**Background**

Builders of wash plants, sewer jetters, misting lines and small reverse osmosis units need a belt-driven triplex plunger pump for clean fresh water. It stands on their skid beside a 22 kW motor. The system has its own relief valve, which opens at 138 bar.

We are a pump maker with casting, forging and machining in reach. One fitter builds each pump with hand tools and a small press. Large tools must pay back within three years.

**Goals**

- Deliver at least 65 L/min at 125 bar, with the shaft at no more than 1,450 rpm.
- Hold a 200 bar proof test.
- Run in either direction, with the pulley on either end of the shaft.
- Take the supply and delivery pipes from either side.
- Let a mechanic change valves and plunger seals on the skid without opening the crankcase.
- Keep leaking water out of the drive's oil.
- Run 3,000 hours at 125 bar before the main bearings are due, under a level belt pull of 2.5 kN. The motor may stand ahead of the pump or behind it.

**Constraints**

- Volume: 3,000 pumps a year, at a factory cost of no more than 600 euros.
- Size on its feet: at most 600 mm long, 450 mm wide along the shaft and 300 mm high.
- Mass: at most 45 kg.
- Pulley: 30 mm bore, 60 mm hub, 8 mm keyway. The shaft's axis lies 160 mm above the skid.
- Skid: four M12 bolts, 175 mm apart along the shaft and 200 mm apart across it. Moving the pump at least 50 mm tightens the belt.
- Pipes: 1-1/4 NPT supply, 3/4 NPT delivery.
- Supply: flooded, up to 4 bar and 60 °C.
- Surroundings: spray, dirt and continuous duty through a shift.

**Design reasoning**

**What 138 bar does to the drive**

The relief valve sets the load, so I size for 138 bar, not 125. Three plungers of 25 mm with a 38.5 mm stroke sweep 3 x 491 mm² x 38.5 mm = 56.7 cm³ a turn, or 82 L/min at 1,450 rpm. The 65 L/min asked for is 79% of that, which leaves room for worn valves and packings.

Each plunger pushes back with 13.8 MPa x 491 mm² = 6.8 kN, and two can push at once. The water takes 13.8 MPa x 56.7 cm³ / 2π = 125 N m, or 18.9 kW. With friction I guess about 135 N m and 20.5 kW, close to the motor's 22 kW.

A 28 mm plunger needs only a 30.7 mm stroke for the same flow, but loads the drive with 8.5 kN. A 22 mm plunger needs a 49.7 mm stroke, and its crank no longer fits through the bearing bore described next.

**A crank that threads through its own bearing bore**

A crankcase split at the shaft would put an oil joint through both bearing seats. I keep it in one piece and pass the crankshaft in from the side. The throw is 19.25 mm and the cheeks are 50 mm across, so the crank reaches 44.25 mm from its axis. The bearing bore has a radius of 45 mm. A cover at the rear gives access to the rod caps.

The crankshaft is 42CrMo4 on two 6308 ball bearings. With two plungers pushing, the middle crankpin sees 495 N m, which is 55 MPa on its 45 mm section before the fillet's effect. Fatigue there, with fillet and belt pull, is still to be worked out. Two more bearings between the throws would each add 23 mm and a second 26 mm web. The pump would grow from 390 to 488 mm wide, over the 450 allowed.

The plungers lie horizontally. Upright, the head would reach 404 mm above the shaft and 564 mm above the skid.

**Guiding the crossheads both ways**

The connecting rods are 100 mm long. At mid-stroke a rod leans 11 degrees and presses its crosshead sideways with 6.8 kN x 0.196 = 1.33 kN, up or down depending on rotation. Rods of 200 mm would halve this but make the pump 612 mm long.

The crosshead is 40 mm across and 52 mm long and slides in a bore of the crankcase. It bears there on a width of about 35 mm, at 0.7 MPa. Upper and lower shoes form the bore. Four ribs between the cylinders tie them to roof and floor, so either rotation is carried.

Rods and caps are die-cast A380 and run straight on the steel crankpins, at 6.8 kN / (45 x 22 mm) = 7 MPa. Bearing shells would be safer but cost more, so they wait for the big ends' endurance test. Crosshead and plunger rod are one piece of 316, because the front of the rod works in the wet.

**Holding the water, then catching what leaks**

Alumina plungers run in two PTFE V-packings. Six small springs behind a brass adapter preload each stack with 156 N. With a single packing open to the air, every leak would be lost and the back of the packing would run dry. Instead, a 4 mm slanted hole returns the leakage to the supply side. A second lip seal then holds only supply pressure.

Behind it lies a chamber open below. An oiled felt wick wipes the plunger, a slinger throws off drips, and an oil seal closes the crankcase round the rod.

**A head in two forgings**

In a one-piece head the packings could be reached only by taking the whole head off the crankcase. I split it just ahead of the packings. Six M12 screws hold the front half against 2 x 13.8 MPa x 1,134 mm² = 31 kN, on average about 5 kN each, or 11 kN with 200 bar in all three cylinders; even A2-70 screws yield only at 38 kN. Four M12 screws hold the head to the crankcase against 13.5 kN.

Both halves are chromed CW617N brass. It forges hot into shapes close to the finished ones and suits fresh water. Stainless steel would resist more, but costs more to buy and to cut. A 36 mm supply gallery and a 19 mm delivery gallery run right across, with a port at each end. The unused ports are plugged.

**Valves behind their own plugs**

Each cylinder has a vertical delivery valve above and a horizontal inlet valve below, opened from the front. An upright inlet valve facing down would leave about 50 mm between its plug and the skid for spanner and puller.

All six valves are alike: a 316 seat and disc, an acetal cage and a light spring. A 22 mm bore and 4 mm lift give a 276 mm² gap, and the peak flow of 1.46 L/s passes it at 5.3 m/s. The spring holds 7.5 N on 380 mm², so the valve opens at 0.2 bar. A stiff spring under the plug holds seat and cage down with 297 N and takes up tolerances. A 3 mm gap under the seat takes a puller's hook.

**Feet, pulley and belt**

Casting feet out to the skid's bolts would make the feet wider and the crankcase 50 mm deeper. Two bent 6 mm steel rails do this instead. Their 73 mm slots let the M12 bolts travel 61 mm. Both shaft ends have the same keyway, and a guard covers the idle one.

**Tools that 3,000 a year can pay for**

- The crankcase is die-cast A380 with four slides. Nine thousand castings in three years share the tool's cost, and iron would be 2.7 times as dense. It asks for draft, 5 mm walls and cored bosses.
- Covers, rods and caps are also die cast, then machined. Each big end is bored with its cap bolted on.
- The crankshaft is forged, quenched and tempered, then turned and ground. The manifolds and valve plugs are hot forged, so every passage is drilled straight from an opening.
- Seats, discs, adapters and spacers are turned from bar. Cages, seal retainers, caps and the drip pan are moulded.
- Bearings, seals, packings, plungers, screws and keys are bought in catalogue sizes.

**Building order**

1. Pin the connecting rods to the plunger rods and slide them in from the rear.
2. Pass the crankshaft in from the side; fit bearings and covers.
3. Fit rod caps, washers, locking straps and screws, then close the rear cover.
4. From the front, fit oil seals, slingers, seal retainers, plungers, wicks and collars, then the plunger retainers.
5. Screw on the inlet manifold with its low-pressure seals; load packings and spacers.
6. Screw on the discharge manifold, then load the valves and close the plugs.
7. Add pan, guard, key, rails and filler cap.

**Check against the brief**

- Flow, 65 L/min at 125 bar: to be tested. The pump sweeps 82; I estimate 76 delivered.
- 22 kW motor: not shown. Water takes 18.9 kW, and friction and belt must be measured to take under 3.1 kW. If not, a larger pulley has to slow the pump.
- 200 bar proof: to be tested. The sharp edges where the delivery gallery cuts the valve rooms are the weak spot and may yield locally. Stress there and fatigue in the pumping chambers must be worked out, and edges rounded or walls thickened to suit.
- Either rotation, either shaft end: met. Pipes from either side: met with the motor behind; with it ahead, the belt blocks its own side, and buyers have yet to say if the other will do.
- Valves and seals changed with the crankcase closed: met. The delivery pipe comes off for the packings, and both pipes for the low-pressure seals.
- Water kept out of the oil: to be tested.
- Bearings, 3,000 hours: missed with the motor behind. The belt then adds to the plungers' push, and the worse bearing averages 8.4 kN: (42/8.4)³ x 10⁶ / (60 x 1,450) = about 1,440 h. With the motor ahead it averages 6.05 kN and lasts about 3,850 h. The pipes then leave on the side away from the belt. Larger bearings would need larger covers and bosses. So both must become 21308 spherical roller bearings, which share the 6308's 40 x 90 x 23 mm: 3,000 h is 261 million turns and asks for 8.4 kN x 261^0.3 = 45 kN, and they are rated at over 80 kN. They hold the shaft endways as the ball bearings do and swivel as it bends, where cylindrical rollers would press on their edges.
- Size: met, 512 x 390 x 270 mm of 600 x 450 x 300 mm.
- Mass: met, 37.5 kg of 45 kg.
- Shaft, skid bolts and ports: met; 61 mm of belt travel.
- Supply at 4 bar and 60 °C: to be tested on the low-pressure seals.
- Spray, dirt and continuous duty: to be tested. The 2 mm vent in the filler cap has no shield. Spray can run down it into the oil, so the cap needs a hood over the vent. The three oiler holes above the wicks stand open too and need plugs.
- Factory cost and tool payback: not costed; both sums are due before release. Die casting, brass and rods without shells serve it; roller bearings cost more than ball bearings.
- One fitter, hand tools and a small press: to be tried on the first pump.

Three more points stay open. The aluminium big ends need an endurance test before release, and shells if they fail it. The four long cores in the crankcase's rear bolt bosses are slender, and must be shortened if the die caster doubts them. The rails' inside bend radius is only one thickness, so they must be bent across the rolling direction, and the first ones checked for cracks.

The model that follows still has the ball bearings, the open vent and the open oiler holes. I won't release it until the roller bearings are in; the hood and plugs have to be there before the spray test.

design.py (build123d, millimetres) builds the pieces and their assembly, and ends with product, the parts list, where each made piece names the folder of its shop programs. Its other words: bodies: what moves as one, the first standing still; joins: how the copies of a body hold; joints: a tree, each at 0 in the pose drawn; holds_by: the pair that keeps a setting, or hand, or load; stops: copies that meet at the end of a range; loops: pins that close a linkage; springs: their two ends; order: each copy with the way it comes from, and how far; show: about six seconds of the product at work; yearly: how many are made in a year; spec: the ratings, loads, sizes and flows of such a product. Part 1 of 2:

FILE: design.py
"""Triplex plunger pump, 25 x 38.5 mm: 76 L/min at 1,450 rpm and 138 bar."""
from functools import cache
from itertools import pairwise
from math import asin, cos, degrees, pi, radians, sin, sqrt, tan

from build123d import *


# Pump axes: origin in the middle of the crankshaft, x toward the head, y along the shaft, z up
AXIS_H = 160
PUMP = Pos(0, 0, AXIS_H) * Rot(Z=-90)
AHEAD, BACK, UP, DOWN = Rot(Y=90), Rot(Y=-90), Rot(), Rot(X=180)
SIDE = {-1: Rot(X=90), 1: Rot(X=-90)}
PITCH = 53
CYLINDERS = (-PITCH, 0, PITCH)
PLAY, GRIP = 0.05, 0.03  # of running and locating fits, off the shaft, and of press fits
SKIN, STOCK = 0.4, 1.5  # machining stock on die castings and on forgings
LEAD_IN, LIP = 1, 0.4  # length of the 30 degree mouth that a seal enters, and how far its free lips stand over

# Threads: major diameter, pitch, tap drill
M5, M8, M12 = (5, 0.8, 4.2), (8, 1.25, 6.8), (12, 1.75, 10.2)
M14_FINE, M16_FINE = (14, 1.5, 12.5), (16, 1.5, 14.5)
M36_FINE = (36, 1.5, 34.5)  # ten turns hold a valve plug's 16 kN at 20 MPa, six the filler cap
G1_8, RP3_8 = (9.728, 0.907, 8.8), (16.662, 1.337, 15)  # ISO 228 oiler holes, ISO 7 side plug
NPT3_4, NPT1_1_4 = (26.57, 1.814, 23.67, 26.67), (41.98, 2.209, 38.45, 42.164)  # ASME B1.20.1 ports at their mouth, and the pipe's diameter
PIPE_TAPER, PIPE_RUN_OUT = 1 / 16, 5  # on the diameter; plain core behind the thread
M8_CLEAR, M12_CLEAR = 9, 13

# Drive
THROW, PHASES, ROD_L = 19.25, (240, 120, 0), 100
CRANKPIN_D, CRANKPIN_L, CRANKPIN_FILLET, CHEEK_D, WEB_D = 45, 27, 1.5, 50, 54
BEARING_D, BEARING_OD, BEARING_W, BEARING_Y = 40, 90, 23, 88  # ball bearing 6308 C3
JOURNAL_D, BEARING_BORE, BEARING_LEAD, BEARING_PAD_R = BEARING_D + 0.01, BEARING_OD - 0.01, 0.6, 51  # k5 and K7
SHAFT_D, SHAFT_STEP, SHAFT_END, SEAL_TRACK_D = 30, 131, 191, 39.9  # the bearing slips over the seal's track
KEY_W, KEY_H, KEY_L = 8, 7, 40  # DIN 6885 A
KEYWAY_L, KEYWAY_W, KEYWAY_DEPTH = 56, KEY_W - 0.02, 4  # N9, open at the tip, so that the key is tapped out to change sides
KEY_Y = SHAFT_END - KEYWAY_L + KEY_L / 2
BIG_END_D, BIG_END_W, SMALL_END_D, SMALL_END_W, OIL_HOLE = 59, 22, 28, 18, 4
SMALL_END_ROUND = 2  # its rims clear the round corners of the crosshead's pocket
CAP_SCREW_Y, CAP_H, ROD_BOSS_D, CAP_BOSS_D, CAP_HOLE, CAP_THREAD, SPLIT_RELIEF = 29.5, 30, 15, 17.5, 8.5, 20, 0.5
CAP_DOWELS, CAP_DOWEL_D, CAP_DOWEL_L = [(0, -25.5, -7.5), (0, 25.5, 7.5)], 3, 8
CAP_DOWEL_HOLE, ROD_DOWEL_HOLE = (CAP_DOWEL_D - 0.02, 5.5), (CAP_DOWEL_D + 0.01, 5.5)  # pressed into the cap, sliding in the rod
M8_AF, CAP_WASHER_T, STRAP_T, STRAP_W, STRAP_EYE, STRAP_TAB = 13, 1.6, 1, 8, 16, (6, 4)
PIN_D, PIN_L, PIN_CHAMFER, STAKE_W = 16, 36, 0.8, 3
CROSSHEAD_D, CROSSHEAD_BACK, CROSSHEAD_FRONT = 40, -15, 37
POCKET_SIZE, POCKET_R, POCKET_FLOOR = (34, 19), 5.5, 15
STEM_D, STEM_END, SPIGOT_L, STUD_THREAD = 20, 117, 10, 14
PLUNGER_D, PLUNGER_BORE, PLUNGER_L = 25, 14, 110
SLINGER_D, SLINGER_BORE, SLINGER_T = 32, 14.2, 1
NUT_AF, NUT_H, NUT_L, NUT_THREAD, NUT_GROOVE = 19, 6, 30.5, 17, (11.6, -9, -6)
GASKET_T, STUD_L = 1.5, 100

# Crankcase
CASE_BACK, CASE_FRONT, BULKHEAD, WALL, CORNER = -68, 252, 191, 5, 9
CROWN_R, CROWN_X, CROWN_Z = 1900, -90, 72
FLANK_Y, FLANK_SLOPE = 98, 0.08
FLARE_X, NOSE_CORNER, NOSE_Y, NOSE_BOTTOM = 181, (200, 102), 108, (-45, -36)
BOSS_D, BOSS_Y, BOLT_CIRCLE, BOLT_THREAD, BOLT_HOLE, PRY_ANGLE = 130, 113, 110, 15, 17, 55
COVER_BOLTS = [(BOLT_CIRCLE / 2 * cos(radians(a)), BOLT_CIRCLE / 2 * sin(radians(a))) for a in (45, 135, 225, 315)]
COVER_GROOVE = (96, 2.5, 1.55)  # middle diameter, width and depth for an O-ring 94 x 2
REAR_BOLTS = [(s * y, t * z) for y, z in ((103.5, 41), (35, 72.5)) for s in (-1, 1) for t in (-1, 1)]
REAR_BOSS_D, REAR_BOSS_L = 15, 45
REAR_THREAD, REAR_CORE, RIB_R = 14, 38, 10
GUIDE_START, GUIDE_OD, GUIDE_GAP, OIL_SEAL_D, OIL_SEAL_X, SEAL_W = 72, 49, 19, 42, 180, 7
GUIDE_RIB, GUIDE_RIB_R = (3, 5.4), 1.5  # thickness at the rear edge and at the bulkhead, and root radius
FEET, FOOT_L, FOOT_Y, SOLE, FOOT_HOLE_Z = (-25, 175), 32, 62.5, -110, -95
NOSE_WALL = 8.5  # where the flare carries the head's pull round two bends
FOOT_WEBS = (7.5, 12)  # two cross walls beside each rail bolt carry its clamp
FILLER_X, FILLER_D, FILLER_Z = 166, 47, 67
OILER_X, OILER_D, OILER_Z = 240, 18, 49
SIDE_PLUG, SIDE_BOSS_D, SIDE_THREAD = (160, -89.3, -18), 25, 13
LABEL_X, LABEL_SIZE, NUMBER_X, NUMBER_SIZE = 82, (62, 88), 0, (11, 56)
HEAD_SCREWS, HEAD_THREAD = [(y, z) for y in (-96, 96) for z in (-22.5, 22.5)], 24
DOWELS, DOWEL_D, DOWEL_L, DOWEL_IN = [(-101, 0), (101, 0)], 6, 16, 10
PAN_SCREWS, PAN_Z, PAN_THREAD = [(209, -84), (209, 84)], -26, 11

# Covers, guard and rails
COVER_T, HUB_D, HUB_H, SHAFT_SEAL_D, SHAFT_SEAL_Z, COVER_SPIGOT = 7, 74, 14, 62, 4, 1.8
LID_T, LID_DEPTH, LID_WALL, LID_GROOVE = 8, 40, 4, (3, 1.85)  # rear cover
DIPSTICK_AT, DRAIN_AT, SUMP_L = (-25, 0, 53), (-29, 0, -56), 15  # from the rear cover's face
DIPSTICK_NECK, DIPSTICK_L, DIPSTICK_SEAT = (13.8, 3.15), 21, 17
CAP_AF, CAP_HEAD, CAP_DOME, CAP_L = 50, 9, 4, 15
GUARD_T, GUARD_RIM_D, GUARD_EAR_D = 1, 90, 19
GUARD_FORM = [(40.5, 0, 3), (39.5, 8.5, 2), (35, 9, 2), (34, 14, 2), (29.5, 14.5, 2), (16.5, 78, 2)]
RAIL_L, RAIL_H, RAIL_W, RAIL_T, RAIL_BEND, RAIL_CORNERS = 320, 80, 46.5, 6, 6, (10, 3)  # a tight bend keeps the slots a thickness clear of it
WEB_SLOT_L, FOOT_SLOT_L, SLOT_W = 63, 73, 13
FOOT_SLOTS, SLOT_SPAN = (-100, 100), 175  # the skid's bolts, along and across the pump
FOOT_SLOT_Y = SLOT_SPAN / 2 - FOOT_Y

# Head
TOWER_X, JOINT_X, FLANGE_T, FLANGE_Z = 350.5, 315.5, 15, (-36, 41.5)
INLET_L, JOINT = JOINT_X - CASE_FRONT, JOINT_X - TOWER_X
INLET_X, INLET_Z, INLET_Y, INLET_OD, INLET_BORE, INLET_THREAD = 282 - CASE_FRONT, -64, 110, 54, 36, 20
OUTLET_Z, OUTLET_Y, OUTLET_OD, OUTLET_BORE, OUTLET_THREAD = 56, 100, 40, 19, 17
TOWER_D, TOWER_BOTTOM, TOWER_TOP, BARREL_Z, BARREL_FACE = 58, 23, 92.5, -51.5, 36
TIE_Y, TIE_FACE, TIE_THREAD, BOSS_R, SPOT_D, SPOT_DEPTH = 88, 21.5, 26, 12, 19, 1
TIES = [(-TIE_Y, 0), (TIE_Y, 0), *[(y, z) for y in (-PITCH / 2, PITCH / 2) for z in (-23.5, 23.5)]]

# Plunger seals, from the back of the inlet manifold
WASHER_D, WASHER_BORE, WASHER_T, WASHER_SEAT = 41.8, 26, 2, 6
CUP_D, CUP_SEAT, LEAK_D, PACKING_D, PACKING_X = 35, WASHER_SEAT + SEAL_W + 0.4, 29, 38, 26
VEE, FEMALE_H, PACKING_H, MALE_H = 3, 7, 3.5, 3.5
VEE_D = (PLUNGER_D + PACKING_D) / 2
SPACER_X, SPACER_L, SPACER_BORE, CHAMBER_D = PACKING_X + FEMALE_H + 2 * PACKING_H + MALE_H + 1, 30.5, 26, 29.5
SPACER_ROOT, SPACER_GROOVES, SPRING_CIRCLE, SPRING_POCKET = 34.8, (10, 22.5), 32, (4, 9)
GROOVE_W, BACKUP_W = 4.15, 1.4
PORT_D, PORT_GROOVE = 24, (34.4, 3, 1.85)
RETURN_D, RETURN_X, RETURN_ANGLE, RETURN_L = 4, 17, 32, 34
WICK_X, WICK_T, WICK_D, WICK_TAB, WICK_BORE, WICK_ENDS = 238, 5, 35.5, 10, PLUNGER_D - LIP, (-41, 25)
RETAINER_D, RETAINER_BORE, RETAINER_PLAY = 41.5, 37, 0.4  # glass-filled nylon swells by half that play
RETAINER_FLANGE, FLANGE_SPOT_D, RETAINER_SPIGOT, COLLAR_SPIGOT, COLLAR_LEAD = (47.5, 2.5), 48, 3.5, (35.5, 4), 1.5
PAN_X, PAN_SIZE, PAN_DEPTH, PAN_WALL, PAN_EAR = 224, (50, 152), 18, 2, 3

# Valves, along the flow from the seat's shoulder
VALVE_DEPTH, VALVE_ROOM, SEAT_D, SEAT_L, SEAT_BORE = 52, (42, 3, 23), 30, 10.5, 22
ROOM_RISE, PULLER_GAP, PLUG_LEAD = 3.5, 3, 1.3  # an inlet valve's room lies high, so that its floor guides the cartridge; a hook reaches under each seat
SEAT_FLANGE, SEAT_BOSS, SEAT_GROOVE, SEAT_NOSE = (34, 3), (27.8, 7), (26.8, -6.6), (1.5, 2.5)
SNAP_D, SNAP_H, BARB_W, CAGE_BORE = 27, 2, 6, 28.4
DISC_D, DISC_T, DISC_BOSS, LIFT = 26, 4, (16, 6.5), 4
CAGE_D, CAGE_ROOF, CAGE_TOP, CAGE_WASHER_T = 33.8, 24, 26.5, 2.5
NECK_D, NECK_SEAT, PLUG_L, PLUG_BORE, PLUG_FLOOR = 33.8, 38.5, 20, 20, -2
PLUG_D, PLUG_T, PLUG_AF, PLUG_H = 52, 6, 36, 17.5
# Coil springs: wire, outside diameter, active coils, free and fitted length
VALVE_SPRING = (1.2, 19, 3, 20, CAGE_ROOF - SEAT_BOSS[1] - DISC_T)
HOLD_SPRING = (3.2, 19.5, 2.5, 24.5, VALVE_DEPTH + PLUG_FLOOR - CAGE_TOP - CAGE_WASHER_T)
PACKING_SPRING = (0.7, 3.7, 9, 13, SPRING_POCKET[1] + 1)

BASE = (Align.CENTER, Align.CENTER, Align.MIN)


def outline(corners):
    """A polygon; a third number rounds that corner."""
    with BuildSketch() as sketch:
        with BuildLine():
            Polyline([c[:2] for c in corners], close=True)
        make_face()
        for x, y, r in (c for c in corners if len(c) == 3):
            fillet(vertices().sort_by_distance((x, y, 0))[0], r)
    return sketch.sketch


def turned(corners):
    """A solid of revolution about z, from corners (diameter, z)."""
    with BuildPart() as part:
        with BuildSketch(Plane.XZ):
            add(outline([(d / 2, *rest) for d, *rest in corners]))
        revolve(axis=Axis.Z)
    return part.part


def ring(bore, outer, z0, z1):
    return turned([(bore, z0), (outer, z0), (outer, z1), (bore, z1)])


def drafted(d, z0, z1, angle=1):
    """A boss or core that is d across at z0 and narrows toward z1."""
    return turned([(0, z0), (d, z0), (d - 2 * abs(z1 - z0) * tan(radians(angle)), z1), (0, z1)])


def plane(like, *origin):
    return Plane(origin, like.x_dir, like.z_dir)


def tapered(sketch, on, amount, angle):
    """A sketch drawn off a plane with draft; a negative amount goes the other way."""
    with BuildPart() as part:
        with BuildSketch():
            add(sketch)
        extrude(amount=abs(amount), taper=angle)
        if amount < 0:
            mirror(about=Plane.XY, mode=Mode.REPLACE)
    return on.location * part.part


def roof(height, angle):
    """What lies between two ridges at z = +-height: the draft of a forging's ends, parted on x = 0."""
    eaves = height - 100 * tan(radians(angle))
    with BuildPart() as part:
        with BuildSketch(Plane.XZ):
            add(outline(mirrored([(-100, eaves), (0, height), (100, eaves)])))
        extrude(amount=200, both=True)
    return part.part


def point(d):
    return d / 2 * tan(radians(20))


def drilled(d, depth):
    return turned([(0, 0), (d, 0), (d, -depth), (0, -depth - point(d))])


def bored(d, depth):
    return ring(0, d, -depth, 0)


def seal_bore(d, depth, lead=LEAD_IN):
    """A bore that a seal or a fit enters, with its lead-in."""
    return turned([(0, lead), (d + 4 * lead * tan(radians(30)), lead), (d, -lead), (d, -depth), (0, -depth)])


def tapped(thread, depth):
    d, pitch, core = thread
    return bored(d, depth) + drilled(core, depth + 2 * pitch)


def pipe_port(thread, depth):
    """A taper pipe thread with its chamfer and run-out."""
    (d, _, core, _), end = thread, depth + PIPE_RUN_OUT
    return turned([(0, 0), (d + 1, 0), (d - 0.5 * PIPE_TAPER, -0.5), (d - depth * PIPE_TAPER, -depth), (core - depth * PIPE_TAPER, -depth), (core - end * PIPE_TAPER, -end), (0, -end)])


def at(way, *points):
    return Locations(*[Pos(*p) * way for p in points])


def cut(tool, way, *points):
    with at(way, *points):
        add(tool, mode=Mode.SUBTRACT)


def crown(x):
    """Height of the crankcase's top."""
    return CROWN_Z - CROWN_R + sqrt(CROWN_R**2 - (x - CROWN_X) ** 2)


def flank(x):
    """Half width of the crankcase."""
    return FLANK_Y - FLANK_SLOPE * x


def mirrored(half):
    return [*[(x, -y, *r) for x, y, *r in half], *reversed(half)]


def lens(inset, back=CASE_BACK - 10, front=CASE_FRONT + 10):
    """The crankcase's side profile, run right across."""
    with BuildPart() as part:
        with BuildSketch(Plane.XZ):
            with Locations((CROWN_X, CROWN_Z - CROWN_R)):
                Circle(CROWN_R - inset)
            with Locations((CROWN_X, CROWN_R - CROWN_Z)):
                Circle(CROWN_R - inset, mode=Mode.INTERSECT)
            add(outline(mirrored([(back, 100), (front, 100)])), mode=Mode.INTERSECT)
        extrude(amount=BOSS_Y + 10, both=True)
    return part.part


def case_plan(inset=0):
    back, (x, y) = CASE_BACK - SKIN, NOSE_CORNER
    return [(back, flank(back) - inset), (FLARE_X + inset / 2, flank(FLARE_X) - inset, 8), (x + inset / 2, y - inset, 14), (CASE_FRONT + SKIN, NOSE_Y - inset)]


def hull(plan, inset):
    """Side profile and plan together, with the four long edges rounded."""
    with BuildPart() as part:
        with BuildSketch():
            add(outline(mirrored(plan)))
        extrude(amount=100, both=True)
        add(lens(inset), mode=Mode.INTERSECT)
        fillet([e for e in edges() if abs(e.center().Y) > 50 and abs(e.center().Z) > 20], CORNER - inset / 2)
    return part.part


def label_pads():
    """The raised oval for the label and the strip for the serial number."""
    with BuildPart() as pads:
        with BuildSketch(Plane.XY.offset(50)):
            with Locations((LABEL_X, 0)):
                Ellipse(LABEL_SIZE[0] / 2, LABEL_SIZE[1] / 2)
            with Locations((NUMBER_X, 0)):
                RectangleRounded(*NUMBER_SIZE, 2)
        extrude(amount=40)
        add(lens(-1.4), mode=Mode.INTERSECT)
        with BuildPart(mode=Mode.SUBTRACT):
            with BuildSketch(Plane.XY.offset(50)):
                with Locations((LABEL_X, 0)):
                    Ellipse(LABEL_SIZE[0] / 2 - 3, LABEL_SIZE[1] / 2 - 3)
            extrude(amount=40)
            add(lens(-0.6), mode=Mode.SUBTRACT)
    return pads.part


def skirt():
    """The walled box under the crankcase that ends in its two feet."""
    (rear, front), (inner, outer), half = FEET, FOOT_WEBS, FOOT_L / 2
    with BuildPart() as part:
        with BuildSketch(Plane.XY.offset(SOLE)):
            add(outline(mirrored([(rear - half, FOOT_Y + SKIN, 2), (BULKHEAD + 4, FOOT_Y + SKIN)])))
        extrude(amount=65, taper=-1)
        with BuildSketch(Plane.XY.offset(SOLE)):
            for a, b in ((rear - FOOT_L, rear - outer), (rear - inner, rear + inner), (rear + outer, front - outer), (front - inner, front + inner), (front + outer, front + FOOT_L)):
                with Locations(((a + b) / 2, 0)):
                    RectangleRounded(b - a, 2 * (FOOT_Y - WALL), 2)
        extrude(amount=66, taper=1, mode=Mode.SUBTRACT)
        with BuildSketch(plane(Plane.XZ, 0, 0, SOLE)):
            with Locations(((rear + front) / 2, 0)):
                Trapezoid(front - rear - FOOT_L - 2, 8, 70, align=(Align.CENTER, Align.MIN))
        extrude(amount=FOOT_Y + 5, both=True, mode=Mode.SUBTRACT)
        with BuildSketch(plane(Plane.YZ, 0, 0, SOLE)):
            Trapezoid(80, 5, 70, align=(Align.CENTER, Align.MIN))
        extrude(amount=CASE_FRONT, both=True, mode=Mode.SUBTRACT)
    return part.part


def hood_room():
    """The drip chamber ahead of the bulkhead, open to the front and below"""
    with BuildPart() as room:
        with BuildSketch(Plane.XY.offset(NOSE_BOTTOM[0] - 1)):
            add(outline(mirrored([(186, 86.5 - NOSE_WALL), (203.5, 102.5 - NOSE_WALL, 8), (221, 105.2 - NOSE_WALL, 2), (221, 85, 2), (260, 85)])))
        extrude(amount=100, taper=0.7)
        add(lens(WALL) + Pos(0, 0, -30) * lens(WALL), mode=Mode.INTERSECT)
        with Locations(*PAN_SCREWS):
            add(drafted(10.2, 45, PAN_Z, 0.55), mode=Mode.SUBTRACT)
        with BuildSketch(Plane.XZ):
            Polygon((186, -120), (260, -120), (260, NOSE_BOTTOM[1] + 1), (186, NOSE_BOTTOM[0]), align=None)
        extrude(amount=BOSS_Y, both=True)
        with BuildSketch(Plane.XZ):
            Polygon((BULKHEAD - 1, -120), (270, -120), (270, 60), (BULKHEAD + 1, 60), align=None)
        extrude(amount=BOSS_Y + 1, both=True, mode=Mode.INTERSECT)
    return room.part


def bearing_boss():
    with BuildPart() as boss:
        add(turned([(0, 84), (158, 84), (158, 89), (BOSS_D + 1, 91.5, 12), (BOSS_D, BOSS_Y + SKIN), (0, BOSS_Y + SKIN)]))
        add(SIDE[1] * lens(1, CASE_BACK - SKIN), mode=Mode.INTERSECT)
    return boss.part


@cache
def case_outside():
    with BuildPart() as case:
        add(hull(case_plan(), 0))
        add(skirt())
        add(hood_room(), mode=Mode.SUBTRACT)
        for side in SIDE:
            with at(SIDE[side], (0, 0, 0)):
                add(bearing_boss())
            with BuildSketch(Plane.YZ.offset(60)):  # side rib
                with Locations((side * (flank(60) - 1), 0)):
                    add(outline(mirrored([(0, 4), (side * 6, 2.2, 2)])))
            extrude(amount=FLARE_X - 52, dir=(1, -side * FLANK_SLOPE, 0))
        for y, z in REAR_BOLTS:  # screw bosses
            length = REAR_BOSS_L if abs(z) > abs(y) else REAR_THREAD + 8
            add(Pos(CASE_BACK - SKIN, y, z) * AHEAD * turned([(0, 0), (REAR_BOSS_D, 0), (REAR_BOSS_D - 1, length, 6.5), (0, length + 0.5)]))
        with Locations((FILLER_X, 0)):
            add(drafted(FILLER_D + 1, crown(FILLER_X) - 8, FILLER_Z + SKIN, 1.5))
        with Locations(*[(OILER_X, y) for y in CYLINDERS]):
            add(drafted(OILER_D, crown(OILER_X) - 3, OILER_Z, 2))
        with BuildSketch(Plane.XY.offset(OILER_Z - 2)):  # ramps behind the oiler bosses
            with Locations(*[(OILER_X - 9, y) for y in CYLINDERS]):
                Rectangle(18, OILER_D - 3)
        extrude(amount=-5, taper=-8)
        add(label_pads())
        with BuildSketch(plane(Plane.XZ, *SIDE_PLUG)):  # the side plug's boss hangs from the rib
            r, top = SIDE_BOSS_D / 2, -SIDE_PLUG[2] - 1
            add(outline([(-r, -r, r - 0.5), (r, -r, r - 3), (r, top, 2), (-r, top, 2)]))
        extrude(amount=-8, taper=-2)
    return case.part

@cache
def case_room():
    """The oil room. Screw ribs stand in it, and the upper and lower shoes that guide the crossheads"""
    back, front = CASE_BACK - 5, BULKHEAD + 1 - WALL
    with BuildPart() as room:
        add(hull([(back, flank(back) - WALL), (front, flank(front) - WALL)], WALL))
        with BuildSketch(Plane.YZ.offset(back)):
            with Locations(*REAR_BOLTS, *[(y, z) for y, _ in REAR_BOLTS[:4:2] for _, z in COVER_BOLTS[1:3]]):  # the side ribs also back the cover bolts' holes
                RegularPolygon(RIB_R - 0.4, 8, major_radius=False, rotation=22.5)
        extrude(amount=160, taper=-0.7, mode=Mode.SUBTRACT)
        seat = outline(mirrored([(-BEARING_PAD_R, BEARING_PAD_R - 1, BEARING_PAD_R - 4), (2 * BEARING_PAD_R, BEARING_PAD_R + 1)]))
        for way in SIDE.values():  # pads carry the bearings over their whole width, and run out forward into the walls
            add(way * Pos(0, 0, BEARING_Y + 1.3) * Rot(Y=0.55) * tapered(seat, Plane.XY, BEARING_W, -5), mode=Mode.SUBTRACT)
        with BuildPart(mode=Mode.SUBTRACT):
            with at(AHEAD, *[(0, y, 0) for y in CYLINDERS]):
                add(drafted(GUIDE_OD, GUIDE_START, BULKHEAD, -0.6))
            with BuildSketch(Plane.XZ):
                add(outline(mirrored([(GUIDE_START, GUIDE_GAP / 2 + 3.4), (BULKHEAD, GUIDE_GAP / 2 + 4.6)])))
            extrude(amount=BOSS_Y, both=True)
            with BuildSketch():  # ribs between the cylinders carry the shoes' side load into floor and roof
                with GridLocations(0, PITCH, 1, 2):
                    add(outline(mirrored([(GUIDE_START, GUIDE_RIB[0] / 2), (BULKHEAD, GUIDE_RIB[1] / 2)])))
            extrude(amount=CROWN_Z, both=True)
            with BuildSketch(Plane.XZ):
                add(outline(mirrored([(GUIDE_START, GUIDE_GAP / 2), (BULKHEAD, GUIDE_GAP / 2 - 1.15)])))
            extrude(amount=BOSS_Y, both=True, mode=Mode.SUBTRACT)
            with at(AHEAD, *[(OIL_SEAL_X, y, 0) for y in CYLINDERS]):
                add(drafted(OIL_SEAL_D + 5, -3, BULKHEAD - OIL_SEAL_X, -5))
        guides = edges().filter_by_position(Axis.X, GUIDE_START + WALL, front - WALL)
        fillet([e for e in guides if e.length > GUIDE_OD and abs(abs(e.center().Y) - PITCH / 2) < GUIDE_RIB[1] / 2], GUIDE_RIB_R)
        with at(AHEAD, *[(0, y, 0) for y in CYLINDERS]):
            add(drafted(CROSSHEAD_D - 0.6, GUIDE_START, OIL_SEAL_X + SKIN, 0.6))
        with at(AHEAD, *[(CASE_BACK, y, z) for y, z in REAR_BOLTS if abs(z) > abs(y)]):
            add(drafted(M8[2] - 0.4, -5, REAR_CORE, 0.6))
        with at(AHEAD, *[(CASE_BACK, y, z) for y, z in REAR_BOLTS if abs(z) < abs(y)]):
            add(drafted(M8[2] - 0.4, -5, REAR_THREAD + 4))
    return room.part


def side_cores(side):
    """Bearing bore, bolt holes, the pockets that thin the boss, and two notches to pry the cover off."""
    mouth = Plane.XY.offset(BOSS_Y + 1)
    with BuildPart() as cores:
        with BuildSketch(mouth):
            Circle(BOSS_D / 2 - 3.8)
            Circle(BEARING_OD / 2 + 5.8, mode=Mode.SUBTRACT)
            with Locations(*COVER_BOLTS):
                Circle(7, mode=Mode.SUBTRACT)
            fillet(vertices().filter_by(lambda v: min(abs(v.X), abs(v.Y)) > 20), 1.5)
        extrude(amount=-25, taper=1.5)
        with BuildSketch(Plane.XZ):
            Polygon((-80, 0), (80, 0), (80, flank(80) - 1), (-80, flank(-80) - 1), align=None)
        extrude(amount=80, both=True, mode=Mode.SUBTRACT)
        add(drafted(BEARING_OD - 0.6, BOSS_Y + 1, 82, 1))
        with Locations(*COVER_BOLTS):
            add(drafted(M8[2] - 0.5, BOSS_Y + 1, BOSS_Y - BOLT_HOLE))
        with BuildSketch(mouth):
            with PolarLocations(BOSS_D / 2 + 2, 2, -side * PRY_ANGLE):
                RectangleRounded(8, 16, 1)
        extrude(amount=-6, taper=3)
    return SIDE[side] * cores.part


def plug_core():
    return Pos(SIDE_PLUG) * SIDE[-1] * drafted(RP3_8[2] - 0.4, 1, -15)


def front_cores():
    """Seats of the oil seals, screw and dowel holes, and the pockets round the screw bosses"""
    mouth, depth = Plane.YZ.offset(CASE_FRONT + 1), HEAD_THREAD + 3.5
    with BuildSketch() as pockets:
        with Locations((-92, -6), (92, -6)):
            Rectangle(19, 86)
        with Locations(*HEAD_SCREWS):
            Circle(9.3, mode=Mode.SUBTRACT)
        with Locations(*DOWELS):
            Circle(5.3, mode=Mode.SUBTRACT)
        fillet(vertices(), 1.2)
    with BuildPart() as cores:
        add(tapered(pockets.sketch, mouth, -depth, 1))
        with at(AHEAD, *[(0, y, 0) for y in CYLINDERS]):
            add(drafted(OIL_SEAL_D - 1, OIL_SEAL_X + SKIN, CASE_FRONT + 1, -1))
        with at(AHEAD, *[(CASE_FRONT, y, z) for y, z in HEAD_SCREWS]):
            add(drafted(M12[2] - 0.4, 1, -depth))
        with at(AHEAD, *[(CASE_FRONT, y, z) for y, z in DOWELS]):
            add(drafted(DOWEL_D - 1, 1, 2 - depth))
    return cores.part


def top_cores():
    with BuildPart() as cores:
        with Locations((FILLER_X, 0)):
            add(drafted(M36_FINE[2] - 0.6, FILLER_Z + 2, 42, 1.5))
        with Locations(*[(OILER_X, y) for y in CYLINDERS]):
            add(drafted(G1_8[2] - 0.4, OILER_Z + 1, 34, 1.5))
    return cores.part


def cast_crankcase():
    with BuildPart() as case:
        add(case_outside())
        for core in (case_room(), side_cores(-1), side_cores(1), plug_core(), front_cores(), top_cores()):
            add(core, mode=Mode.SUBTRACT)
    return case.part


def make_crankcase():
    with BuildPart() as case:
        add(cast_crankcase())
        with Locations(((CASE_BACK + CASE_FRONT) / 2, 0, 0)):  # the four joint faces
            Box(CASE_FRONT - CASE_BACK, 2 * BOSS_Y, 300, mode=Mode.INTERSECT)
        cut(tapped(M8, REAR_THREAD), BACK, *[(CASE_BACK, y, z) for y, z in REAR_BOLTS])
        cut(ring(0, FLANGE_SPOT_D, 0, 2) + seal_bore(OIL_SEAL_D, BULKHEAD - OIL_SEAL_X) + bored(CROSSHEAD_D, BULKHEAD - GUIDE_START + 1), AHEAD, *[(BULKHEAD, y, 0) for y in CYLINDERS])
        cut(tapped(M12, HEAD_THREAD), AHEAD, *[(CASE_FRONT, y, z) for y, z in HEAD_SCREWS])
        cut(drilled(DOWEL_D - GRIP, DOWEL_IN + 2), AHEAD, *[(CASE_FRONT, y, z) for y, z in DOWELS])
        groove_d, groove_w, groove_depth = COVER_GROOVE
        for side, way in SIDE.items():
            cut(seal_bore(BEARING_BORE, 32, BEARING_LEAD) + ring(groove_d - groove_w, groove_d + groove_w, -groove_depth, 0), way, (0, side * BOSS_Y, 0))
            cut(bored(M8[0], BOLT_THREAD) + bored(M8[2], BOLT_HOLE), way, *[(x, side * BOSS_Y, z) for x, z in COVER_BOLTS])
            with Locations((sum(FEET) / 2, side * (FOOT_Y + 5), RAIL_H - AXIS_H - 20)):  # the rail's seat
                Box(RAIL_L, 10, 40, mode=Mode.SUBTRACT)
        cut(bored(M12_CLEAR, 2 * FOOT_Y), SIDE[1], *[(x, FOOT_Y, FOOT_HOLE_Z) for x in FEET])
        cut(tapped(RP3_8, SIDE_THREAD), SIDE[-1], SIDE_PLUG)
        cut(ring(0, FILLER_D + 2, 0, 1) + seal_bore(NECK_SEAT, GROOVE_W) + bored(M36_FINE[0], 24), UP, (FILLER_X, 0, FILLER_Z))
        cut(bored(G1_8[0], 17), UP, *[(OILER_X, y, OILER_Z) for y in CYLINDERS])
        cut(tapped(M5, PAN_THREAD), DOWN, *[(x, y, PAN_Z) for x, y in PAN_SCREWS])
    return case.part


def seal_line():
    """The rear cover's O-ring runs round the opening, inside the screws"""
    with BuildSketch(Plane.YZ) as line:
        RectangleRounded(2 * flank(CASE_BACK) - WALL, 2 * crown(CASE_BACK) - WALL, CORNER)
        with Locations(*REAR_BOLTS):
            Circle(RIB_R - WALL / 2, mode=Mode.SUBTRACT)
        fillet([v for v in vertices() if min((Vector(v) - Vector(b)).length for b in REAR_BOLTS) < RIB_R], 5)
    return line.sketch.face()


def lid_dome(inset):
    with BuildPart() as dome:
        with BuildSketch():
            RectangleRounded(168 - 2 * inset, 112 - 2 * inset, 16 - inset)
        extrude(amount=LID_DEPTH + 5, taper=4)
        split(bisect_by=Plane((0, 45, LID_DEPTH - inset), z_dir=(0, -0.14, 1)), keep=Keep.BOTTOM)
        fillet(faces().sort_by(Axis.Z)[-1].edges(), 8 - inset)
    return Pos(SKIN, 0, -5) * BACK * Rot(Z=-90) * dome.part


def dipstick_core():
    return Pos(DIPSTICK_AT) * drafted(M16_FINE[2] - 0.3, 3, -DIPSTICK_L - 2)


def cast_rear_cover():
    drain = (0, 0, DRAIN_AT[2])
    with BuildSketch() as rim:
        RectangleRounded(2 * flank(CASE_BACK) + 1, 2 * crown(CASE_BACK) + 1, CORNER)
        with Locations(*REAR_BOLTS):
            Circle(REAR_BOSS_D / 2 + 0.5)
    with BuildPart() as cover:
        add(tapered(blended(rim.sketch, 3), Plane.YZ.offset(SKIN), -LID_T - SKIN, 2))
        add(lid_dome(0))
        add(tapered(outline(mirrored([(-15, 5.5, 2), (15, 5.5, 2)])), plane(Plane.YZ, -1, 0, DIPSTICK_AT[2] - 4), -36, 1.5))
        with at(BACK, drain):
            add(drafted(27, 1, SKIN - DRAIN_AT[0], 2))
        add(lid_dome(LID_WALL), mode=Mode.SUBTRACT)
        with BuildSketch(plane(Plane.YZ, -36.5, 0, DIPSTICK_AT[2] - DIPSTICK_L + 8)):  # inner bosses of the two threads
            RectangleRounded(23, 16, 4)
        extrude(amount=24, taper=1)
        with at(BACK, drain):
            add(drafted(25, 25.5, SUMP_L, 2))
        add(dipstick_core(), mode=Mode.SUBTRACT)
        cut(drafted(18, -SKIN, SUMP_L, 2) + drafted(M14_FINE[2] - 0.5, SKIN - DRAIN_AT[0], SUMP_L - 1, 2), BACK, drain)
        with BuildSketch(plane(Plane.XZ, *drain)):  # the sump opens into the cover
            Polygon((SKIN, 0), (-SUMP_L, 0), (-SUMP_L, 16), (SKIN, 16), align=None)
        extrude(amount=7, both=True, mode=Mode.SUBTRACT)
    return cover.part


def make_rear_cover():
    width, depth = LID_GROOVE
    with BuildPart() as cover:
        add(cast_rear_cover())
        split(bisect_by=Plane.YZ, keep=Keep.BOTTOM)
        extrude(offset(seal_line(), width / 2, mode=Mode.PRIVATE) - offset(seal_line(), -width / 2, mode=Mode.PRIVATE), depth, dir=(-1, 0, 0), mode=Mode.SUBTRACT)
        cut(bored(M8_CLEAR, LID_T), AHEAD, *[(0, y, z) for y, z in REAR_BOLTS])
        cut(ring(0, 26, 0, 3) + seal_bore(DIPSTICK_SEAT, DIPSTICK_NECK[1]) + bored(M16_FINE[0], DIPSTICK_L + 3), UP, DIPSTICK_AT)
        cut(ring(0, 25, 0, 1) + bored(M14_FINE[0], -DRAIN_AT[0] - SUMP_L), BACK, DRAIN_AT)
    return cover.part


def make_rear_seal():
    path = seal_line().outer_wire()
    with BuildPart() as seal:
        with BuildSketch(Plane(path @ 0, z_dir=path % 0)):
            Circle(1.2)
        sweep(path=path)
    return seal.part


def cover_outside():
    return [(BOSS_D - 1, COVER_T, 1.5), (HUB_D + 1, COVER_T, 1.5), (HUB_D, HUB_H, 2), (BEARING_D + 3, HUB_H), (BEARING_D + 2, SHAFT_SEAL_Z + SEAL_W)]


def cast_bearing_cover():
    *outside, (lip, floor) = cover_outside()
    low = -COVER_SPIGOT - SKIN
    return turned([(BOSS_D, -SKIN), *outside, (lip, floor - SKIN), (SHAFT_SEAL_D - 1.6, floor - SKIN), (SHAFT_SEAL_D - 0.6, 1), (79, 1, 1), (80, low), (BEARING_OD + 0.6, low), (BEARING_OD + 0.9, -SKIN)])


def make_bearing_cover():
    with BuildPart() as cover:
        add(cast_bearing_cover())
        add(turned([(0, -5), (140, -5), (140, 0), (BEARING_BORE - PLAY, 0), (BEARING_BORE - PLAY, -COVER_SPIGOT), (0, -COVER_SPIGOT)]), mode=Mode.SUBTRACT)
        add(turned([(0, 0), (SHAFT_SEAL_D + 1.6, 0), (SHAFT_SEAL_D, 2.5), (SHAFT_SEAL_D, SHAFT_SEAL_Z + SEAL_W), (0, SHAFT_SEAL_Z + SEAL_W)]), mode=Mode.SUBTRACT)
        cut(bored(M8_CLEAR, COVER_T), UP, *[(x, y, COVER_T) for x, y in COVER_BOLTS])
    return cover.part


def guard_form(grow):
    """The punch that draws the guard, or with grow its outside."""
    half = [(100, -10), (100, 0), *GUARD_FORM]
    with BuildPart() as form:
        with BuildSketch(Plane.XZ):
            add(outline([*half, *[(-r, *rest) for r, *rest in reversed(half)]]))
            if grow:
                offset(amount=grow)
            split(bisect_by=Plane.YZ)
        revolve(axis=Axis.Z)
    return form.part


def make_shaft_guard():
    slope = (GUARD_RIM_D - GUARD_EAR_D) / BOLT_CIRCLE
    side = sqrt(1 - slope**2)
    with BuildPart() as guard:
        with BuildSketch():
            Circle(GUARD_RIM_D / 2)
            with PolarLocations(BOLT_CIRCLE / 2, 2):
                Circle(GUARD_EAR_D / 2)
                add(outline(mirrored([((GUARD_RIM_D * slope - BOLT_CIRCLE) / 2, GUARD_RIM_D / 2 * side), (GUARD_EAR_D / 2 * slope, GUARD_EAR_D / 2 * side)])))
                Circle(M8_CLEAR / 2, mode=Mode.SUBTRACT)
        extrude(amount=100)
        add(guard_form(GUARD_T), mode=Mode.INTERSECT)
        add(guard_form(0), mode=Mode.SUBTRACT)
    return guard.part


def make_rail():
    with BuildPart() as rail:
        with BuildSketch(Plane.YZ):
            add(outline([(0, 0, RAIL_BEND + RAIL_T), (RAIL_W, 0), (RAIL_W, RAIL_T), (RAIL_T, RAIL_T, RAIL_BEND), (RAIL_T, RAIL_H), (0, RAIL_H)]))
        extrude(amount=RAIL_L / 2, both=True)
        fillet(edges().filter_by(Axis.Y).group_by(Axis.Z)[-1], RAIL_CORNERS[0])
        fillet(edges().filter_by(Axis.Z).group_by(Axis.Y)[-1], RAIL_CORNERS[1])
        with BuildSketch(Plane.XZ):
            with Locations(*[(x - sum(FEET) / 2, AXIS_H + FOOT_HOLE_Z) for x in FEET]):
                SlotOverall(WEB_SLOT_L, SLOT_W)
        extrude(amount=-RAIL_T, mode=Mode.SUBTRACT)
        with BuildSketch():
            with Locations(*[(x, FOOT_SLOT_Y) for x in FOOT_SLOTS]):
                SlotOverall(FOOT_SLOT_L, SLOT_W)
        extrude(amount=RAIL_T, mode=Mode.SUBTRACT)
    return rail.part


def moulded_filler_cap():
    with BuildPart() as cap:
        with BuildSketch():
            RegularPolygon(CAP_AF / 2, 6, major_radius=False)
            fillet(vertices(), 4)
        extrude(amount=CAP_HEAD + CAP_DOME, taper=1.5)
        add(turned([(0, 0), (60, 0), (60, CAP_HEAD - 2), (42, CAP_HEAD), (40, CAP_HEAD + 2, 3), (20, CAP_HEAD + CAP_DOME, 40), (0, CAP_HEAD + CAP_DOME)]), mode=Mode.INTERSECT)
        add(turned([(M36_FINE[0] + 1, 0), (44, 0), (43.4, CAP_HEAD - 3, 1), (M36_FINE[0] + 1.4, CAP_HEAD - 3, 1)]), mode=Mode.SUBTRACT)
        add(drafted(M36_FINE[0] + 1, 0, -CAP_L - SKIN, 1))
        add(turned([(0, -CAP_L - SKIN), (30, -CAP_L - SKIN), (29, CAP_HEAD - 0.5, 2), (0, CAP_HEAD + 1.5)]), mode=Mode.SUBTRACT)
        add(drafted(2, CAP_HEAD + CAP_DOME, CAP_HEAD, 2), mode=Mode.SUBTRACT)  # vent
    return cap.part


def thread_turning(thread, neck, length):
    """What the lathe takes off a plug below z = 0: the O-ring neck, the thread and the end."""
    (d, pitch, _), (neck_d, neck_l) = thread, neck
    return [(neck_d, 0), (neck_d, -neck_l), (d, -neck_l), (d, 0.8 * pitch - length), (d - 1.6 * pitch, -length)]


def make_filler_cap():
    with BuildPart() as cap:
        add(moulded_filler_cap())
        add(turned([(42, 0), *thread_turning(M36_FINE, (NECK_D, GROOVE_W), CAP_L), (0, -CAP_L), (0, -20), (42, -20)]), mode=Mode.SUBTRACT)
    return cap.part


def moulded_dipstick():  # the two steps of its stem mark the oil level
    with BuildPart() as stick:
        add(turned([(0, -70), (3, -70), (3.2, -66), (4, -66), (4.3, -56), (5, -56), (6, -DIPSTICK_L - 4), (M16_FINE[0] - 4, -DIPSTICK_L), (M16_FINE[0] + 0.4, -DIPSTICK_L), (M16_FINE[0] + 0.8, 0),
                    (24, 0), (23.8, 3), (16.5, 3, 1), (16, 14), (10.5, 14), (9, 3 - DIPSTICK_L, 2), (0, -DIPSTICK_L)]))
        with BuildSketch(Plane.XY.offset(3)):
            with PolarLocations(9.2, 4):
                RectangleRounded(5, 3, 1)
        extrude(amount=10.5, taper=1)
    return stick.part


def make_dipstick():
    with BuildPart() as stick:
        add(moulded_dipstick())
        add(turned([(20, 0), *thread_turning(M16_FINE, DIPSTICK_NECK, DIPSTICK_L), (20, -DIPSTICK_L)]), mode=Mode.SUBTRACT)
    return stick.part


def make_oil_pan():
    length, width = PAN_SIZE
    with BuildPart() as pan:
        with BuildSketch():
            RectangleRounded(length, width, 6)
        extrude(amount=PAN_DEPTH, taper=2)
        fillet(faces().sort_by(Axis.Z)[-1].edges(), 3)
        with BuildSketch():
            with Locations((PAN_SCREWS[0][0] - PAN_X, 0)):
                SlotCenterToCenter(2 * PAN_SCREWS[1][1], 12, rotation=90)
        extrude(amount=PAN_EAR, taper=2)
        with BuildPart(mode=Mode.SUBTRACT):
            with BuildSketch():
                RectangleRounded(length - 2 * PAN_WALL, width - 2 * PAN_WALL, 4)
            extrude(amount=PAN_DEPTH - PAN_WALL, taper=2)
            fillet(faces().sort_by(Axis.Z)[-1].edges(), 1)
        cut(bored(5.5, PAN_EAR), DOWN, *[(x - PAN_X, y, 0) for x, y in PAN_SCREWS])
    return pan.part


THROWS = [(THROW * cos(radians(a)), THROW * sin(radians(a)), z) for a, z in zip(PHASES, CYLINDERS)]


def crank_sections():
    """Centre and diameter of the forging's round sections, end to end."""
    half = CRANKPIN_L / 2 + 2
    end = [(BEARING_Y - 5, CHEEK_D), (BEARING_Y + 1, CHEEK_D), (BEARING_Y + 4, BEARING_D + 4), (SHAFT_STEP + 1, BEARING_D + 4), (SHAFT_STEP + 6, SHAFT_D + 4), (SHAFT_END + 3.5, SHAFT_D + 4)]
    rows = [(0, 0, -z, d) for z, d in reversed(end)]
    for k, (x, y, z) in enumerate(THROWS):
        if k:
            rows.append(((x + rows[-1][0]) / 2, (y + rows[-1][1]) / 2, z - PITCH / 2, WEB_D))
        rows += [(x, y, z - half, CHEEK_D), (x, y, z + half, CHEEK_D)]
    return rows + [(0, 0, z, d) for z, d in end]


def forged_crankshaft():
    with BuildPart() as shaft:
        for start, end in pairwise(crank_sections()):
            if start[:2] == end[:2]:
                add(Pos(*start[:2]) * turned([(0, start[2]), (start[3], start[2]), (end[3], end[2]), (0, end[2])]))
            else:
                for x, y, z, d in (start, end):
                    with BuildSketch(plane(Plane.XY, x, y, z)):
                        Circle(d / 2)
                loft(ruled=True)
        add(roof(SHAFT_END + 3.4, 7), mode=Mode.INTERSECT)
    return shaft.part


def shaft_end(stock=0):
    track, journal = SEAL_TRACK_D + 2 * stock, JOURNAL_D + 2 * stock
    return [(SHAFT_D - 2, SHAFT_END), (SHAFT_D, SHAFT_END - 1), (SHAFT_D, SHAFT_STEP, 1.2), (track - 3, SHAFT_STEP), (track, SHAFT_STEP - 4), (track, BOSS_Y),
            (journal, BOSS_Y - 1), (journal, BEARING_Y + stock, 1.2), (CHEEK_D + 2, BEARING_Y + stock)]


def crankpin(stock=0):
    d, half = CRANKPIN_D - PLAY + 2 * stock, CRANKPIN_L / 2 - stock
    return [(CHEEK_D + 2, half), (d, half, CRANKPIN_FILLET), (d, -half, CRANKPIN_FILLET), (CHEEK_D + 2, -half)]


def make_crankshaft():
    with BuildPart() as shaft:
        add(forged_crankshaft())
        cut(turned(crankpin()), UP, *THROWS)
        for way in (UP, DOWN):
            cut(turned([(0, SHAFT_END + 5), (0, SHAFT_END), *shaft_end(), (CHEEK_D + 2, SHAFT_END + 5)]), way, (0, 0, 0))
        for side in SIDE:
            with BuildSketch(plane(Plane.YZ, SHAFT_D / 2, 0, side * SHAFT_END)):
                SlotOverall(2 * KEYWAY_L, KEYWAY_W, rotation=90)
            extrude(amount=-KEYWAY_DEPTH, mode=Mode.SUBTRACT)
    return shaft.part


def big_end_core():
    with BuildPart() as core:
        for way in (1, -1):
            add(drafted(CRANKPIN_D - 0.5, way * (BIG_END_W / 2 + 1), 0, 1.5))
    return core.part

def cast_connecting_rod():
    with BuildPart() as rod:
        with BuildSketch():
            Circle(BIG_END_D / 2)
        extrude(amount=BIG_END_W / 2, both=True, taper=2)
        with BuildSketch():
            with Locations((ROD_L, 0)):
                Circle(SMALL_END_D / 2)
        extrude(amount=SMALL_END_W / 2, both=True, taper=2)
        fillet([e for e in edges(Select.LAST).filter_by(GeomType.CIRCLE) if abs(e.center().Z) > 1], SMALL_END_ROUND)
        with BuildSketch():
            add(outline(mirrored([(20, 17), (36, 10, 20), (ROD_L - 8, 8)])))
        extrude(amount=5.5, both=True, taper=2)
        for way in (1, -1):  # flutes of the I-section
            with BuildSketch(Plane.XY.offset(2 * way)):
                add(outline(mirrored([(20, 13), (37, 5.2, 20), (ROD_L - SMALL_END_D / 2 - 2, 3.5, 2)])))
                Circle(BIG_END_D / 2 + 0.7, mode=Mode.SUBTRACT)
                fillet(vertices().group_by(Axis.X)[0], 1)
            extrude(amount=4 * way, taper=-8, mode=Mode.SUBTRACT)
        with at(AHEAD, (0, -CAP_SCREW_Y, 0), (0, CAP_SCREW_Y, 0)):
            add(turned([(0, -SKIN), (ROD_BOSS_D, -SKIN), (ROD_BOSS_D, CAP_THREAD + 4, 4), (0, CAP_THREAD + 8)]))
        split(bisect_by=Plane.YZ.offset(-SKIN))
        add(big_end_core(), mode=Mode.SUBTRACT)
        for way in (1, -1):
            cut(drafted(PIN_D - 0.4, way * SMALL_END_W / 2, 0, 1.5), UP, (ROD_L, 0, 0))
        cut(drafted(M8[2] - 0.4, SKIN, -CAP_THREAD, 1.5), BACK, (0, -CAP_SCREW_Y, 0), (0, CAP_SCREW_Y, 0))
    return rod.part


def big_end_bore():
    """Bored through rod and cap while they are bolted together; a relief on each side of the split feeds the oil in."""
    with BuildPart() as bore:
        Cylinder(CRANKPIN_D / 2, 2 * BIG_END_W)
        with GridLocations(0, CRANKPIN_D - 2 * SPLIT_RELIEF, 1, 2):
            Box(sqrt(8) * SPLIT_RELIEF, sqrt(8) * SPLIT_RELIEF, 2 * BIG_END_W, rotation=(0, 0, 45))
    return bore.part


def make_connecting_rod():
    with BuildPart() as rod:
        add(cast_connecting_rod())
        split(bisect_by=Plane.YZ)
        add(big_end_bore(), mode=Mode.SUBTRACT)
        with Locations((ROD_L, 0)):
            Hole((PIN_D + PLAY) / 2)
        cut(tapped(M8, CAP_THREAD), BACK, (0, -CAP_SCREW_Y, 0), (0, CAP_SCREW_Y, 0))
        cut(drilled(*ROD_DOWEL_HOLE), BACK, *CAP_DOWELS)
        cut(bored(OIL_HOLE, SMALL_END_D / 2), AHEAD, (ROD_L + SMALL_END_D / 2, 0, 0))
    return rod.part


def cast_rod_cap():
    with BuildPart() as cap:
        with BuildSketch():
            Circle(BIG_END_D / 2)
            Circle(CRANKPIN_D / 2 - SKIN, mode=Mode.SUBTRACT)
        extrude(amount=BIG_END_W, both=True)
        with BuildSketch(Plane.XZ):
            add(outline(mirrored([(SKIN, BIG_END_W / 2), (-BIG_END_D / 2 - 1, BIG_END_W / 2 - 0.8)])))
        extrude(amount=BIG_END_D, both=True, mode=Mode.INTERSECT)
        with at(BACK, (0, -CAP_SCREW_Y, 0), (0, CAP_SCREW_Y, 0)):
            add(drafted(CAP_BOSS_D, -SKIN, CAP_H + SKIN, 1.2))
            add(drafted(M8_CLEAR - 1, -SKIN, CAP_H + SKIN, 1.5), mode=Mode.SUBTRACT)
        Cylinder(CRANKPIN_D / 2 - SKIN, BIG_END_W, mode=Mode.SUBTRACT)
    return cap.part


def make_rod_cap():
    with BuildPart() as cap:
        add(cast_rod_cap())
        split(bisect_by=Plane.YZ, keep=Keep.BOTTOM)
        add(big_end_bore(), mode=Mode.SUBTRACT)
        cut(ring(0, CAP_BOSS_D, 0, 1) + bored(CAP_HOLE, CAP_H), BACK, (-CAP_H, -CAP_SCREW_Y, 0), (-CAP_H, CAP_SCREW_Y, 0))
        cut(drilled(*CAP_DOWEL_HOLE), AHEAD, *CAP_DOWELS)
        cut(bored(OIL_HOLE, BIG_END_D / 2), BACK, (-BIG_END_D / 2, 0, 0))
    return cap.part


def strap_outline(tab):
    """Two eyes as wide as the screws' heads, a bar between them, and tabs that stand out so far."""
    with BuildSketch() as sketch:
        Rectangle(2 * CAP_SCREW_Y, STRAP_W)
        with GridLocations(2 * CAP_SCREW_Y, 0, 2, 1):
            Rectangle(STRAP_EYE, M8_AF)
            Rectangle(STRAP_TAB[0], M8_AF + 2 * tab)
        fillet([v for v in vertices() if abs(abs(v.X) - CAP_SCREW_Y) > STRAP_TAB[0]], 1)
    return sketch.sketch


def flat_locking_strap(tab=STRAP_TAB[1] + pi / 4 * STRAP_T):
    with BuildPart() as strap:
        with BuildSketch():
            add(strap_outline(tab))
            with GridLocations(2 * CAP_SCREW_Y, 0, 2, 1):
                Circle(CAP_HOLE / 2, mode=Mode.SUBTRACT)
        extrude(amount=STRAP_T)
    return strap.part


def make_locking_strap():  # its four tabs are bent up against the flats of the cap screws
    (width, height), flat = STRAP_TAB, M8_AF / 2
    with BuildPart() as strap:
        add(flat_locking_strap(0))
        with BuildSketch(Plane.YZ.offset(CAP_SCREW_Y), Plane.YZ.offset(-CAP_SCREW_Y)):
            add(outline([(flat - 1, 0), (flat + STRAP_T, 0, STRAP_T), (flat + STRAP_T, STRAP_T + height), (flat, STRAP_T + height), (flat, STRAP_T), (flat - 1, STRAP_T)]))
            mirror(about=Plane.YZ)
        extrude(amount=width / 2, both=True)
    return strap.part


def make_crosshead_pin():
    with BuildPart() as pin:
        Cylinder(PIN_D / 2, PIN_L)
        chamfer(edges().filter_by(GeomType.CIRCLE), PIN_CHAMFER)
    return pin.part


def plunger_rod_profile(stock=0):
    head, stem, spigot, end = CROSSHEAD_D - PLAY + 2 * stock, STEM_D + 2 * stock, PLUNGER_BORE - PLAY, STEM_END + SPIGOT_L
    return [(spigot - 1, end), (spigot, end - 0.5), (spigot, STEM_END), (stem - 1.5, STEM_END), (stem, STEM_END - 2), (stem, CROSSHEAD_FRONT, 2),
            (head - 2, CROSSHEAD_FRONT), (head, CROSSHEAD_FRONT - 1), (head, CROSSHEAD_BACK + 1), (head - 2, CROSSHEAD_BACK)]


def plunger_rod_blank():
    with BuildPart() as rod:
        add(turned([(0, STEM_END + SPIGOT_L), *plunger_rod_profile(), (0, CROSSHEAD_BACK)]))
        cut(tapped(M8, STUD_THREAD + 2), UP, (0, 0, STEM_END + SPIGOT_L))
        with BuildSketch(Plane.XY.offset(POCKET_FLOOR)):
            RectangleRounded(*POCKET_SIZE, POCKET_R)
        extrude(amount=CROSSHEAD_BACK - POCKET_FLOOR, mode=Mode.SUBTRACT)
        cut(bored(PIN_D - GRIP, CROSSHEAD_D), SIDE[1], (0, CROSSHEAD_D / 2, 0))
    return rod.part


def make_plunger_rod():  # staked twice over each end of its pin
    end, tip, dent = PIN_L / 2, PIN_D - 2 * PIN_CHAMFER, PIN_L / 2 + PIN_CHAMFER
    punch = Box(STAKE_W, CROSSHEAD_D, 2 * CROSSHEAD_D)
    lugs = turned([(tip, end), (PIN_D, end - PIN_CHAMFER), (PIN_D + 1, end - PIN_CHAMFER), (PIN_D + 1, dent), (tip, dent)]) & punch
    with BuildPart() as rod:
        add(plunger_rod_blank())
        for way in SIDE.values():
            add(way * lugs)
            add(way * (ring(0, PIN_D + 2 * PIN_CHAMFER, dent, CROSSHEAD_D) & punch), mode=Mode.SUBTRACT)
    return rod.part


def make_slinger():
    return ring(SLINGER_BORE, SLINGER_D, 0, SLINGER_T)


def make_plunger():  # its bore has a lead-in for the retainer's O-ring
    return turned([(PLUNGER_BORE, 0), (PLUNGER_D - 1, 0), (PLUNGER_D, 0.5), (PLUNGER_D, PLUNGER_L - 2.5), (PLUNGER_D - 2, PLUNGER_L),
                   (PLUNGER_BORE + 1.2, PLUNGER_L), (PLUNGER_BORE, PLUNGER_L - 2)])


def hex_head(af, height, taper=0):
    """A hexagon on z = 0, its corners chamfered at 30 degrees."""
    with BuildPart() as head:
        with BuildSketch():
            RegularPolygon(af / 2, 6, major_radius=False)
        extrude(amount=height, taper=taper)
        add(turned([(0, 0), (1.25 * af, 0), (1.25 * af, height - 0.09 * af), (0.94 * af, height), (0, height)]), mode=Mode.INTERSECT)
    return head.part


def make_plunger_retainer():
    sleeve, (root, z0, z1) = PLUNGER_BORE - PLAY, NUT_GROOVE
    with BuildPart() as nut:
        add(hex_head(NUT_AF, NUT_H))
        add(turned([(0, 0), (sleeve, 0), (sleeve, 0.5 - NUT_L), (sleeve - 1, -NUT_L), (0, -NUT_L)]))
        add(ring(root, PLUNGER_BORE, z0, z1), mode=Mode.SUBTRACT)
        cut(tapped(M8, NUT_THREAD), DOWN, (0, 0, -NUT_L))
    return nut.part


RETAINER_L, COLLAR_L = WICK_X + WICK_T + COLLAR_SPIGOT[1] - BULKHEAD, CASE_FRONT + WASHER_SEAT - WASHER_T - WICK_X - WICK_T - RETAINER_PLAY


def retainer_bore():
    return drafted(RETAINER_BORE, -RETAINER_SPIGOT, RETAINER_L, 0.6)


def make_seal_retainer():  # its flange passes the water seal's thrust to the bulkhead, clear of the oil seal
    with BuildPart() as tube:
        add(drafted(RETAINER_D, 0, RETAINER_L, 0.6))
        add(drafted(RETAINER_FLANGE[0], 0, RETAINER_FLANGE[1], 2))
        add(drafted(RETAINER_D, 0, -RETAINER_SPIGOT))
        add(retainer_bore(), mode=Mode.SUBTRACT)
        for width, depth, both in ((WICK_TAB + 2, WICK_T + COLLAR_SPIGOT[1], True), (WICK_TAB / 2, 34, False)):  # two slots hold the wick's tabs, and one below drains
            with BuildSketch(plane(Plane.YZ, 0, 0, RETAINER_L)):
                Trapezoid(width, depth, 89, align=(Align.CENTER, Align.MIN), rotation=180)
            extrude(amount=RETAINER_D, both=both, mode=Mode.SUBTRACT)
    return tube.part


def make_retainer_collar():  # its spigot centres it in the seal retainer and holds the wick
    spigot, length = COLLAR_SPIGOT
    return turned([(28, 0), (spigot - 1.2, 0), (spigot - 0.1, 1), (spigot, length), (RETAINER_D - 0.4, length), (RETAINER_D, COLLAR_L),
                   (RETAINER_BORE, COLLAR_L), (RETAINER_BORE - 0.3, length + 2.2, 1), (spigot - 4.2, length + 2.2), (spigot - 4.4, 2), (28.1, 2)])
